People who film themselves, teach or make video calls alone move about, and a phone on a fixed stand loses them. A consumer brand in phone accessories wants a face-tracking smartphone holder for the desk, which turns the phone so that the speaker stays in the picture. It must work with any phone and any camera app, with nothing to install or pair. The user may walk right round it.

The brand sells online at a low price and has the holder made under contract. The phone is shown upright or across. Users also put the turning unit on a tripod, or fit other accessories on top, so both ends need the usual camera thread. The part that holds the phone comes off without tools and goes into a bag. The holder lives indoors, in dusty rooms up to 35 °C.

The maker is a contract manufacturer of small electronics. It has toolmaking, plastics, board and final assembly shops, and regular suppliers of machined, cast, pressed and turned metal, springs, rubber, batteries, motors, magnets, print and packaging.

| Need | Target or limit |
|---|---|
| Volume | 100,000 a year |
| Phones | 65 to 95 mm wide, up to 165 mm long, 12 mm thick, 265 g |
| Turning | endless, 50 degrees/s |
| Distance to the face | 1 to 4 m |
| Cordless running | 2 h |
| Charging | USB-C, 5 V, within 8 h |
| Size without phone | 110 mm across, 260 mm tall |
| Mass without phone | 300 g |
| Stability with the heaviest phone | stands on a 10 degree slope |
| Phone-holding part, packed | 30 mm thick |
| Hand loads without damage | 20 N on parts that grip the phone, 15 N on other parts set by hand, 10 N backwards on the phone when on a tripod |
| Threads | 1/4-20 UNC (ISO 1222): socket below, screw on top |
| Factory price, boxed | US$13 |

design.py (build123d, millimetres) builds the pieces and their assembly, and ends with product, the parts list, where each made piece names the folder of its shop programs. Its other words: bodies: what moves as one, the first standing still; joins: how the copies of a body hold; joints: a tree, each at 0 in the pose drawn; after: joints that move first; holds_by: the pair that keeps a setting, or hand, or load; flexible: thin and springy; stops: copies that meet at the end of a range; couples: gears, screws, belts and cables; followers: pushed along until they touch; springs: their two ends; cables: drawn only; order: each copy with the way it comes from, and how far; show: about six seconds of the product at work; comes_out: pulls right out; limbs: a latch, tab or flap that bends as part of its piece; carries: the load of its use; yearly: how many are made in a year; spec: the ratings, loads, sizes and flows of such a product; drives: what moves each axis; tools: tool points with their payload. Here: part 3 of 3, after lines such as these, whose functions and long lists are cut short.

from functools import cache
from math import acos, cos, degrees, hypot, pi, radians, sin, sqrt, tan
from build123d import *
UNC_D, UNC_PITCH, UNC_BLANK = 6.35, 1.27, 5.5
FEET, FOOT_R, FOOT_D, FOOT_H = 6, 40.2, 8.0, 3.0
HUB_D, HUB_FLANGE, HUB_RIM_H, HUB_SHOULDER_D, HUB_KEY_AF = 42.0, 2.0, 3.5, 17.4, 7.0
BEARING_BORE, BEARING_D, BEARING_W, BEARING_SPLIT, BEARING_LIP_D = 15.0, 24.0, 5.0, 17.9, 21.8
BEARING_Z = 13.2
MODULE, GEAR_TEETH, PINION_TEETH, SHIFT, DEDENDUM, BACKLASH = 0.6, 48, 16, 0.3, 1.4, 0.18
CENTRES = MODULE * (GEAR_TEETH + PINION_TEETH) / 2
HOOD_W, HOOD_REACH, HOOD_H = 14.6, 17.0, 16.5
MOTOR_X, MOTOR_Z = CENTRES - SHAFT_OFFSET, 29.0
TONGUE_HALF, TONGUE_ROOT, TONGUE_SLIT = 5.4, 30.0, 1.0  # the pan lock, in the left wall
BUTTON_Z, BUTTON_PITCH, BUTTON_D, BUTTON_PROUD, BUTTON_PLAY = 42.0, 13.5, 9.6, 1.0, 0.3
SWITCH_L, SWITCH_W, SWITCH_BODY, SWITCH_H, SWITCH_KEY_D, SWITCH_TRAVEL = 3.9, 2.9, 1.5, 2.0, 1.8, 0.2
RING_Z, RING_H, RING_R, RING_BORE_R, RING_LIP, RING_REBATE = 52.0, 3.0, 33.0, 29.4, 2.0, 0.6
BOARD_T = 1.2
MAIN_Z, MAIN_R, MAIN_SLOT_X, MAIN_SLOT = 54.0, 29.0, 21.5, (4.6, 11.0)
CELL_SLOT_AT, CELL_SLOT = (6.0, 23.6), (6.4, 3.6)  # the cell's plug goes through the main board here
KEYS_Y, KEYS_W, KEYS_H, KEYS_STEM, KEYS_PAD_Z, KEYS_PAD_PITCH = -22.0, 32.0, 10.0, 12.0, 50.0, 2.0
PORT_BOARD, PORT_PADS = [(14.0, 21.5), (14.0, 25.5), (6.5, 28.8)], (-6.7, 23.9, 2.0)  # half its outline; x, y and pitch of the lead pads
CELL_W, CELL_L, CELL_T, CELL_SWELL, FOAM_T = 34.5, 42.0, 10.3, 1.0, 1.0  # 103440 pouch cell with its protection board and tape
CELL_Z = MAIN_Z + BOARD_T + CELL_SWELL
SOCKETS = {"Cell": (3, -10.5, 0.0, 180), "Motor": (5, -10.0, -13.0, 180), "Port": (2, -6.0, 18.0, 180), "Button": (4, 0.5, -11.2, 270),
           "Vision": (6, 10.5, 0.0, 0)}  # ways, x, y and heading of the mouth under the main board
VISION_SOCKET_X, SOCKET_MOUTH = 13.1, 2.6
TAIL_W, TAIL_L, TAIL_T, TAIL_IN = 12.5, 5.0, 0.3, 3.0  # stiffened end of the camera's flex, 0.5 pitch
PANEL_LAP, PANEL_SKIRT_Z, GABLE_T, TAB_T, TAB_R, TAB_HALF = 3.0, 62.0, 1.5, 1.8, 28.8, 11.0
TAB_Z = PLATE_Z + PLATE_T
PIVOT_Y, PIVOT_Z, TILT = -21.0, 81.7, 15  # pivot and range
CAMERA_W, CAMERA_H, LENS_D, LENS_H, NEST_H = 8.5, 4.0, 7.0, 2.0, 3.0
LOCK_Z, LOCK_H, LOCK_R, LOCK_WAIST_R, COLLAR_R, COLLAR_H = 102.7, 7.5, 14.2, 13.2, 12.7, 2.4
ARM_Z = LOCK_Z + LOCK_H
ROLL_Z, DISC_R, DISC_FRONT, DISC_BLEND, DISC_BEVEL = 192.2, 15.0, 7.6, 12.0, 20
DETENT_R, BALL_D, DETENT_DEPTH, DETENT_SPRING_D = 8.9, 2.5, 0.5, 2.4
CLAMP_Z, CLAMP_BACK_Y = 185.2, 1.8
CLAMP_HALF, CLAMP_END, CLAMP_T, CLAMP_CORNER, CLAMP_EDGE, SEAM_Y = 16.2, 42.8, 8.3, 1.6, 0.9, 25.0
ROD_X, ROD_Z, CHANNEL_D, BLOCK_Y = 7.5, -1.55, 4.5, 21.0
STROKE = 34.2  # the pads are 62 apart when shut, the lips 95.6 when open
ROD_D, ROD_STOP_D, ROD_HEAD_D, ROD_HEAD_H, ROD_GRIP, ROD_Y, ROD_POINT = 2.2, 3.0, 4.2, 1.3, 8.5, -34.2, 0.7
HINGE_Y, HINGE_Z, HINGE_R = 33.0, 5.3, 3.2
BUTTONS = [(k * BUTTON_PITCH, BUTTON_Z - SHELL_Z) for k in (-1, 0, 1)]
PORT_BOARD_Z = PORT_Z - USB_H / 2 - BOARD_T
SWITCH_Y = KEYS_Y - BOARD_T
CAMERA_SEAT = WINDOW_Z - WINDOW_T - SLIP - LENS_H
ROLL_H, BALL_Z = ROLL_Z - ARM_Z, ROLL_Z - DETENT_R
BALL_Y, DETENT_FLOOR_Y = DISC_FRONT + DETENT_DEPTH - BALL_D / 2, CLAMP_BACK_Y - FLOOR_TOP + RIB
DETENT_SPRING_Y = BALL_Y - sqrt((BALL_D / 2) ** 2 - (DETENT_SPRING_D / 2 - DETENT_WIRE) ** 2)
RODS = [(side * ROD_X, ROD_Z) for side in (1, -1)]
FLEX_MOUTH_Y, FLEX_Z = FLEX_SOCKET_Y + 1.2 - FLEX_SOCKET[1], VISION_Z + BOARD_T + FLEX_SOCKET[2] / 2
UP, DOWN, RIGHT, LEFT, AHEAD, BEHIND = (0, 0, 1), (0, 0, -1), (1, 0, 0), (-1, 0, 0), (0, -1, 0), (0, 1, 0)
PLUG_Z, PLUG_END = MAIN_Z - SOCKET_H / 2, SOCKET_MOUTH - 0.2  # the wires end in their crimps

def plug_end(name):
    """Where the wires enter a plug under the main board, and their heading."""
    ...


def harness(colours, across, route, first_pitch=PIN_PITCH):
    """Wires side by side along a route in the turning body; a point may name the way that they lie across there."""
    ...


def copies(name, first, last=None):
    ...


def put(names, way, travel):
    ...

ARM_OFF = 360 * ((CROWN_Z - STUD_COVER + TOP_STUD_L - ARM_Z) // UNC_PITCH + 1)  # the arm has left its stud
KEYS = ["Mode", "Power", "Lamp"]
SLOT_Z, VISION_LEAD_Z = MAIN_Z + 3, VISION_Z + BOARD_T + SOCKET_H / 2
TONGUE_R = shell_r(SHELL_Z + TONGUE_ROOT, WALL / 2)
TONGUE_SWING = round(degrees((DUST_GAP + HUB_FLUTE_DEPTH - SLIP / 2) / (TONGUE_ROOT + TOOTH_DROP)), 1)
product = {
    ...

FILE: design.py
    "joints": [
        {"name": "pan", "type": "hinge", "on": "base", "moves": "body", "at": [0, 0, BEARING_Z + BEARING_W / 2], "axis": [0, 0, 1]},
        {"name": "pinion", "type": "hinge", "on": "body", "moves": "pinion", "at": [CENTRES, 0, MOTOR_Z], "axis": [0, 0, 1]},
        {"name": "tilt", "type": "hinge", "on": "body", "moves": "camera", "at": [0, PIVOT_Y, PIVOT_Z], "axis": [1, 0, 0], "range": [-TILT, TILT],
         "holds_by": ["Friction ring-1", "Camera pod-1"]},
        # A cap goes in 0.4 further than its switch, while its foam dot gives
        *[{"name": f"{key.lower()} key", "type": "slide", "on": "body", "moves": f"{key.lower()} key", "at": [x, SWITCH_Y, BUTTON_Z], "axis": [0, 1, 0],
           "range": [0, SWITCH_TRAVEL], "holds_by": [f"Switch key-{k + 1}", f"Switch-{k + 1}"]}
          for k, (key, (x, _)) in enumerate(zip(KEYS, BUTTONS))],
        # The lock ring is run up under the arm as a jam nut, at any heading; with the arm off it leaves the stud too
        {"name": "lock", "type": "screw", "on": "body", "moves": "lock ring", "at": [0, 0, LOCK_Z], "axis": [0, 0, 1], "pitch": UNC_PITCH, "range": [-190, 210],
         "after": {"heading": 210}, "holds_by": ["Lock ring-1", "Arm-1"]},
        {"name": "heading", "type": "screw", "on": "body", "moves": "arm", "at": [0, 0, ARM_Z], "axis": [0, 0, 1], "pitch": UNC_PITCH, "range": [-190, ARM_OFF],
         "after": {"lock": -190}, "holds_by": ["Lock ring-1", "Arm-1"], "comes_out": True},
        {"name": "roll", "type": "hinge", "on": "arm", "moves": "clamp", "at": [0, DISC_FRONT, ROLL_Z], "axis": [0, 1, 0], "holds_by": ["Wave washer-1", "Roll washer-1"]},
        {"name": "detent", "type": "slide", "on": "clamp", "moves": "ball", "at": [0, BALL_Y, BALL_Z], "axis": [0, -1, 0], "range": [-0.05, DETENT_DEPTH + 0.05]},
        {"name": "grip", "type": "slide", "on": "clamp", "moves": "slider", "at": [0, CLAMP_BACK_Y - ROD_Z, CLAMP_Z + SEAM_Y], "axis": [0, 0, 1], "range": [0, STROKE]},
        {"name": "lower jaw", "type": "hinge", "on": "clamp", "moves": "lower jaw", "at": [0, CLAMP_BACK_Y - HINGE_Z, CLAMP_Z - HINGE_Y], "axis": [1, 0, 0],
         "range": [0, 90], "holds_by": ["Hinge ring-1", "Hinge pin-1"]},
        {"name": "upper jaw", "type": "hinge", "on": "slider", "moves": "upper jaw", "at": [0, CLAMP_BACK_Y - HINGE_Z, CLAMP_Z + HINGE_Y], "axis": [-1, 0, 0],
         "range": [0, 90], "holds_by": ["Hinge ring-2", "Hinge pin-2"]},
    ],
    "limbs": [{"name": "pan lock", "of": "Lower shell-1", "box": [[-RING_R, -TONGUE_HALF - TONGUE_SLIT / 2, -1], [-HUB_D / 2, TONGUE_HALF + TONGUE_SLIT / 2, TONGUE_ROOT]],
               "at": [-TONGUE_R, 0, TONGUE_ROOT], "axis": [0, -1, 0], "range": [0, TONGUE_SWING]}],
    "stops": [
        {"joint": "pan lock", "at": TONGUE_SWING, "between": ["pan lock", "Hub-1"]},
        *[{"joint": "tilt", "at": end, "between": ["Camera pod-1", "Head frame-1"]} for end in (-TILT, TILT)],
        *[stop for k, key in enumerate(KEYS) for stop in ({"joint": f"{key.lower()} key", "at": 0, "between": [f"{key} button-1", "Lower shell-1"]},
                                                           {"joint": f"{key.lower()} key", "at": SWITCH_TRAVEL, "between": [f"Switch key-{k + 1}", f"Switch-{k + 1}"]})],
        {"joint": "grip", "at": 0, "between": ["Clamp slider-1", "Clamp frame-1"]}, {"joint": "grip", "at": STROKE, "between": ["Guide rod-1", "Clamp frame-1"]},
        {"joint": "lower jaw", "at": 0, "between": ["Jaw-1", "Clamp frame-1"]}, {"joint": "lower jaw", "at": 90, "between": ["Jaw-1", "Clamp frame-1"]},
        {"joint": "upper jaw", "at": 0, "between": ["Jaw-2", "Clamp frame-1"]}, {"joint": "upper jaw", "at": 90, "between": ["Jaw-2", "Clamp slider-1"]},
    ],
    "couples": [{"follows": "pinion", "drive": "pan", "ratio": GEAR_TEETH / PINION_TEETH, "between": ["Pinion-1", "Fixed gear-1"]}],
    "followers": [{"joint": "detent", "between": ["Detent ball-1", "Arm-1"], "toward": -1}],
    "springs": [
        *[{"copy": f"Jaw spring-{k + 1}", "from": ["slider", [x, CLAMP_BACK_Y - z, CLAMP_Z + ROD_Y]], "to": ["clamp", [x, CLAMP_BACK_Y - z, CLAMP_Z + BLOCK_Y]]}
          for k, (x, z) in enumerate(RODS)],
        {"copy": "Detent spring-1", "from": ["ball", [0, DETENT_SPRING_Y, BALL_Z]], "to": ["clamp", [0, DETENT_FLOOR_Y, BALL_Z]]},
    ],
    # The stepper holds 0.015 N m; through 3:1 at 0.9 that is 0.04 N m, and 0.03 N m while it runs. Starting a phone in 0.2 s takes 0.005 N m.
    "drives": [{"joint": "pan", "by": ["Stepper motor-1", "Stepper shaft-1"], "rated": 0.03, "peak": 0.04, "speed": 50, "brake": False}],
    "tools": [{"on": "Clamp frame-1", "at": [0, CLAMP_BACK_Y - CLAMP_T, CLAMP_Z], "payload_kg": 0.265}],

    # Rails, all on the turning body, so that no slip ring is needed:
    #   VBUS  5 V, 0.95 A    USB-C socket, port lead, power path, and TP4056 charger: 0.19 A while the product runs, 0.29 A while it is off
    #   VBAT  3.7 V, 0.8 A   cell, cell lead (plus, minus, thermistor), power path
    #   VPATH 3.7 V from the cell, or 4.6 V from USB with the cell cut off: load switch, and the controller's own 3.3 V regulator
    #   VSYS  as VPATH, 0.8 A   load switch with a soft start, boost converter, twelve ring lamps, and by the vision lead to the vision board
    #   +5V8  5.8 V, 0.25 A  MT3608 boost converter: stepper (2 x 0.12 A), which gets 5 V after its driver's drop
    #   +3V3, +2V8, +1V2     0.25 A in all, regulators on the vision board: processor and camera
    # Stepper: ULN2003A by the motor lead. Camera: vision processor by its flex. Buttons: controller inputs by the button lead.
    # The power button makes the controller open the load switch, which cuts the drive; so does a thermistor under the cell, at 55 C.
    # To switch on, the button is held for 2 s. The stepper is fed only while it turns; gear drag holds the heading.
    "cables": [
        *harness(["red", "black", "white"], BEHIND,
                 [((CELL_SLOT_AT[0], CELL_L / 2, CELL_Z + CELL_T / 2), BEHIND, LEFT), ((*CELL_SLOT_AT, SLOT_Z + 1.5), DOWN, LEFT), ((*CELL_SLOT_AT, PLUG_Z), DOWN, LEFT),
                  ((4.5, 19, 48.5), (-0.6, -0.8, 0), (-0.8, 0.6, 0)), ((-6, 6, 48.5), (-0.6, -0.8, 0), (-0.8, 0.6, 0)), ((-15, 0, 46.5), LEFT), ((-18, 0, 49.4), UP),
                  plug_end("Cell")]),
        # The motor, port and button leads have loops, so that they are plugged with the drive and the lower shell laid beside the head.
        *harness(["blue", "pink", "red", "yellow", "orange"], BEHIND,
                 [((MOTOR_X - HOOD_REACH, 0, MOTOR_Z + 6), LEFT), ((-9.5, -1, 38.5), UP), ((-13, -3, 42.5), LEFT), ((-16.5, -4, 38.5), DOWN), ((-16.5, -4, 29), DOWN),
                  ((-20.5, -4, 25), LEFT), ((-24.5, -4, 29), UP), ((-24.5, -5, 40), UP), ((-19, -8.5, 46), (0.8, -0.2, 0.6)), ((-15.5, -11, 49.4), UP), plug_end("Motor")]),
        *harness(["red", "black"], BEHIND, [((*PORT_PADS[:2], PORT_BOARD_Z + BOARD_T), UP), ((-6, 13, 40), UP), ((-10, 8, 45), LEFT), ((-14, 7, 38), DOWN),
                                            ((-18.5, 7, 31), LEFT), ((-23, 7, 38), UP), ((-18, 9, 47), RIGHT), ((-13.5, 16, 49.5), UP), plug_end("Port")], PORT_PADS[2]),
        *harness(["black", "green", "white", "yellow"], RIGHT,
                 [((0, KEYS_Y, KEYS_PAD_Z), BEHIND), ((0, -19.2, 47), DOWN), ((0, -19.2, 30), DOWN), ((0, -16.2, 27), BEHIND), ((0, -13.2, 30), UP), ((0, -13.2, 40), UP),
                  ((0.5, -17.6, 49.5), UP), plug_end("Button")], KEYS_PAD_PITCH),
        *harness(["red", "red", "green", "white", "black", "black"], BEHIND,
                 [((VISION_SOCKET_X + PLUG_END, 0, VISION_LEAD_Z), RIGHT), ((MAIN_SLOT_X, 0, TAB_Z + TAB_T), DOWN), ((MAIN_SLOT_X, 0, SLOT_Z), DOWN), plug_end("Vision")]),
        # The camera's flex, 75 long and 8 wide, is pre-formed to fold back over the vision board.
        {"d": 0.2, "finish": "orange plastic", "through": [
            ["camera", [0, PIVOT_Y - CAMERA_SEAT + CAMERA_H, PIVOT_Z], list(BEHIND)],
            *[["body", [0, y, z], list(way)] for y, z, way in ((-6, 87, BEHIND), (7, 87, BEHIND), (10.5, 83.5, DOWN), (7, 80, AHEAD), (-11, 80, AHEAD), (-13, 77.8, DOWN),
                                                               (FLEX_MOUTH_Y + TAIL_IN - TAIL_L, FLEX_Z, BEHIND))]]},
    ],
    "order": [
        # Studs and brass nuts are laid into the mould, and their pieces are moulded over them
        {"group": "panel", "steps": [{"put": ["Top stud-1"]}, put("Dome panel-1", UP, 20)]},
        {"group": "camera", "steps": [{"put": ["Camera bezel-1"]}, put("Lens window-1", BEHIND, 15), put("Camera module-1", BEHIND, 15), put("Camera pod-1", BEHIND, 25),
                                      put("Friction ring-1", RIGHT, 8), put("Friction ring-2", LEFT, 8)]},
        {"group": "vision board", "steps": [{"put": ["Vision board-1"]}, put(["Flex socket-1", "Vision socket-2"], UP, 10), put("Vision plug-2", RIGHT, 8)]},
        # The flex's tail is latched last, with the camera already in the dome and the frame 50 short of its seat, its socket 29 outside the shell's rim
        {"group": "frame", "steps": [{"put": ["Head frame-1"]}, put("@vision board", UP, 30), put(copies("Short screw", 11, 12), UP, 15), put("Cell pad-1", DOWN, 20),
                                     put("Cell-1", DOWN, 25), put("Flex tail-1", AHEAD, 22)]},
        {"group": "main board", "steps": [{"put": ["Main board-1"]}, put([f"{name} socket-1" for name in SOCKETS], DOWN, 10)]},
        {"group": "hub", "steps": [{"put": ["Tripod nut-1"]}, put("Hub-1", UP, 15), put("Thrust washer-1", UP, 20)]},
        {"group": "motor", "steps": [{"put": ["Stepper motor-1", "Stepper shaft-1"]}, put("Pinion-1", DOWN, 12)]},
        {"group": "button board", "steps": [{"put": ["Button board-1"]}, *[put([f"Switch-{k}", f"Switch key-{k}"], AHEAD, 8) for k in (1, 2, 3)]]},
        {"group": "drive", "steps": [
            {"put": ["Chassis-1"]}, put(["Bearing inner ring-1", "Bearing outer ring-1"], UP, 45), put("Bearing retainer-1", UP, 40),
            put(copies("Short screw", 1, 3), UP, 45), put("@hub", DOWN, 20), put("Fixed gear-1", UP, 40),
            put("Wide washer-1", UP, 40), put("Large screw-1", UP, 40), put("@motor", UP, 40), put(copies("Large screw", 2, 3), UP, 35), put("@button board", UP, 40)]},
        {"group": "port board", "steps": [{"put": ["Port board-1"]}, put("USB socket-1", UP, 10)]},
        *[{"group": f"{key} cap", "steps": [{"put": [f"{key} button-1"]}, put(f"Button dot-{k + 1}", BEHIND, 8)]} for k, key in enumerate(KEYS)],
        {"group": "tub", "steps": [
            {"put": ["Lower shell-1"]}, {"put": ["@port board"], "path": [[0, -3, 0], [0, 0, 35]]}, put(copies("Short screw", 8, 9), UP, 35),
            *[{"put": [f"@{key} cap"], "path": [[0, 10, 0], [0, 0, 20]]} for key in KEYS], put("Light ring-1", UP, 10)]},
        {"group": "base", "steps": [{"put": ["Base stud-1"]}, put("Base-1", UP, 15), put(copies("Foot", 1, FEET), DOWN, 8)]},
        {"group": "lock ring", "steps": [{"put": ["Brass nut-1"]}, put("Lock ring-1", DOWN, 12)]},
        *[{"group": f"jaw {k}", "steps": [{"put": [f"Jaw-{k}"]}, put(f"Jaw pad-{k}", BEHIND, 10), put(f"Hinge ring-{k}", side, 6)]} for k, side in ((1, RIGHT), (2, LEFT))],
        # The springs slide into the closed channels at their free length; the rods squeeze them as they are pressed home in the slider
        {"group": "clamp", "steps": [
            {"put": ["Clamp frame-1"]}, put("Clamp cover-1", BEHIND, 12), put(copies("Short screw", 13, 14), BEHIND, 12), put(copies("Jaw spring", 1, 2), DOWN, 70),
            put("Clamp slider-1", UP, 10), put(copies("Guide rod", 1, 2), DOWN, 95), put("@jaw 1", AHEAD, 12), put("@jaw 2", AHEAD, 12),
            put(copies("Hinge pin", 1, 2), LEFT, 35), put("Detent spring-1", BEHIND, 12), put("Detent ball-1", BEHIND, 10)]},
        {"group": "arm", "steps": [
            {"put": ["Brass nut-2"]}, put("Arm-1", UP, 12), put("@clamp", AHEAD, 15), put("Roll shim-1", BEHIND, 10),
            put("Wave washer-1", BEHIND, 10), put("Roll washer-1", BEHIND, 10), put("Large screw-4", BEHIND, 15), put("Roll cap-1", BEHIND, 10)]},
        {"put": ["Upper shell-1"]}, put("@panel", DOWN, 65), {"put": ["@camera"], "path": [[0, 5, 0], [0, 0, -50]]}, put("@frame", DOWN, 50),
        put(copies("Long screw", 5, 8), DOWN, 30), put("@main board", DOWN, 15), put("Short screw-10", DOWN, 15),
        # The head lies upside down, with the drive and the lower shell beside it, while the plugs go in, the cell's last
        *[{"put": [f"{name} plug-1"], "path": [[-5 * v for v in plug_end(name)[1]], [0, 0, -10]]} for name in reversed(SOCKETS)],
        put("@drive", DOWN, 20), put(copies("Long screw", 1, 4), DOWN, 55), put("@tub", DOWN, 55), put(copies("Short screw", 4, 7), DOWN, 15),
        # The base is tightened to 0.5 N m with the pan lock pressed, twelve times the drive's peak
        put("@base", DOWN, 15), put("@lock ring", UP, 20), put("@arm", UP, 15),
    ],
    "show": [
        {"move": {"lower jaw": 90, "upper jaw": 90, "lock": -190}, "seconds": 0.7}, {"move": {"grip": STROKE, "heading": 35}, "seconds": 0.6},
        {"move": {"grip": 11, "roll": 90, "heading": 0}, "seconds": 0.8},
        {"light": True, "move": {"tilt": -TILT, "lock": 0}, "seconds": 0.5},
        {"move": {"pan": 70}, "seconds": 1.4}, {"move": {"pan": -50, "tilt": 0}, "seconds": 2.4},
    ],
    "carries": [{"on": ["Clamp frame-1"], "newtons": 2.6}],
    "spec": {"size": [95, 95, 228], "grams": 248, "volts": 3.7, "watts": 2.2, "run_hours": 2, "mates": [["Tripod nut-1", "1/4-20"], ["Top stud-1", "1/4-20"]],
             "loads": [{"joint": "lower jaw", "newtons": 20}, {"joint": "upper jaw", "newtons": 20}, {"joint": "tilt", "newtons": 15},
                       {"on": "Clamp frame-1", "newtons": 10, "way": [0, 1, 0]}]},
}
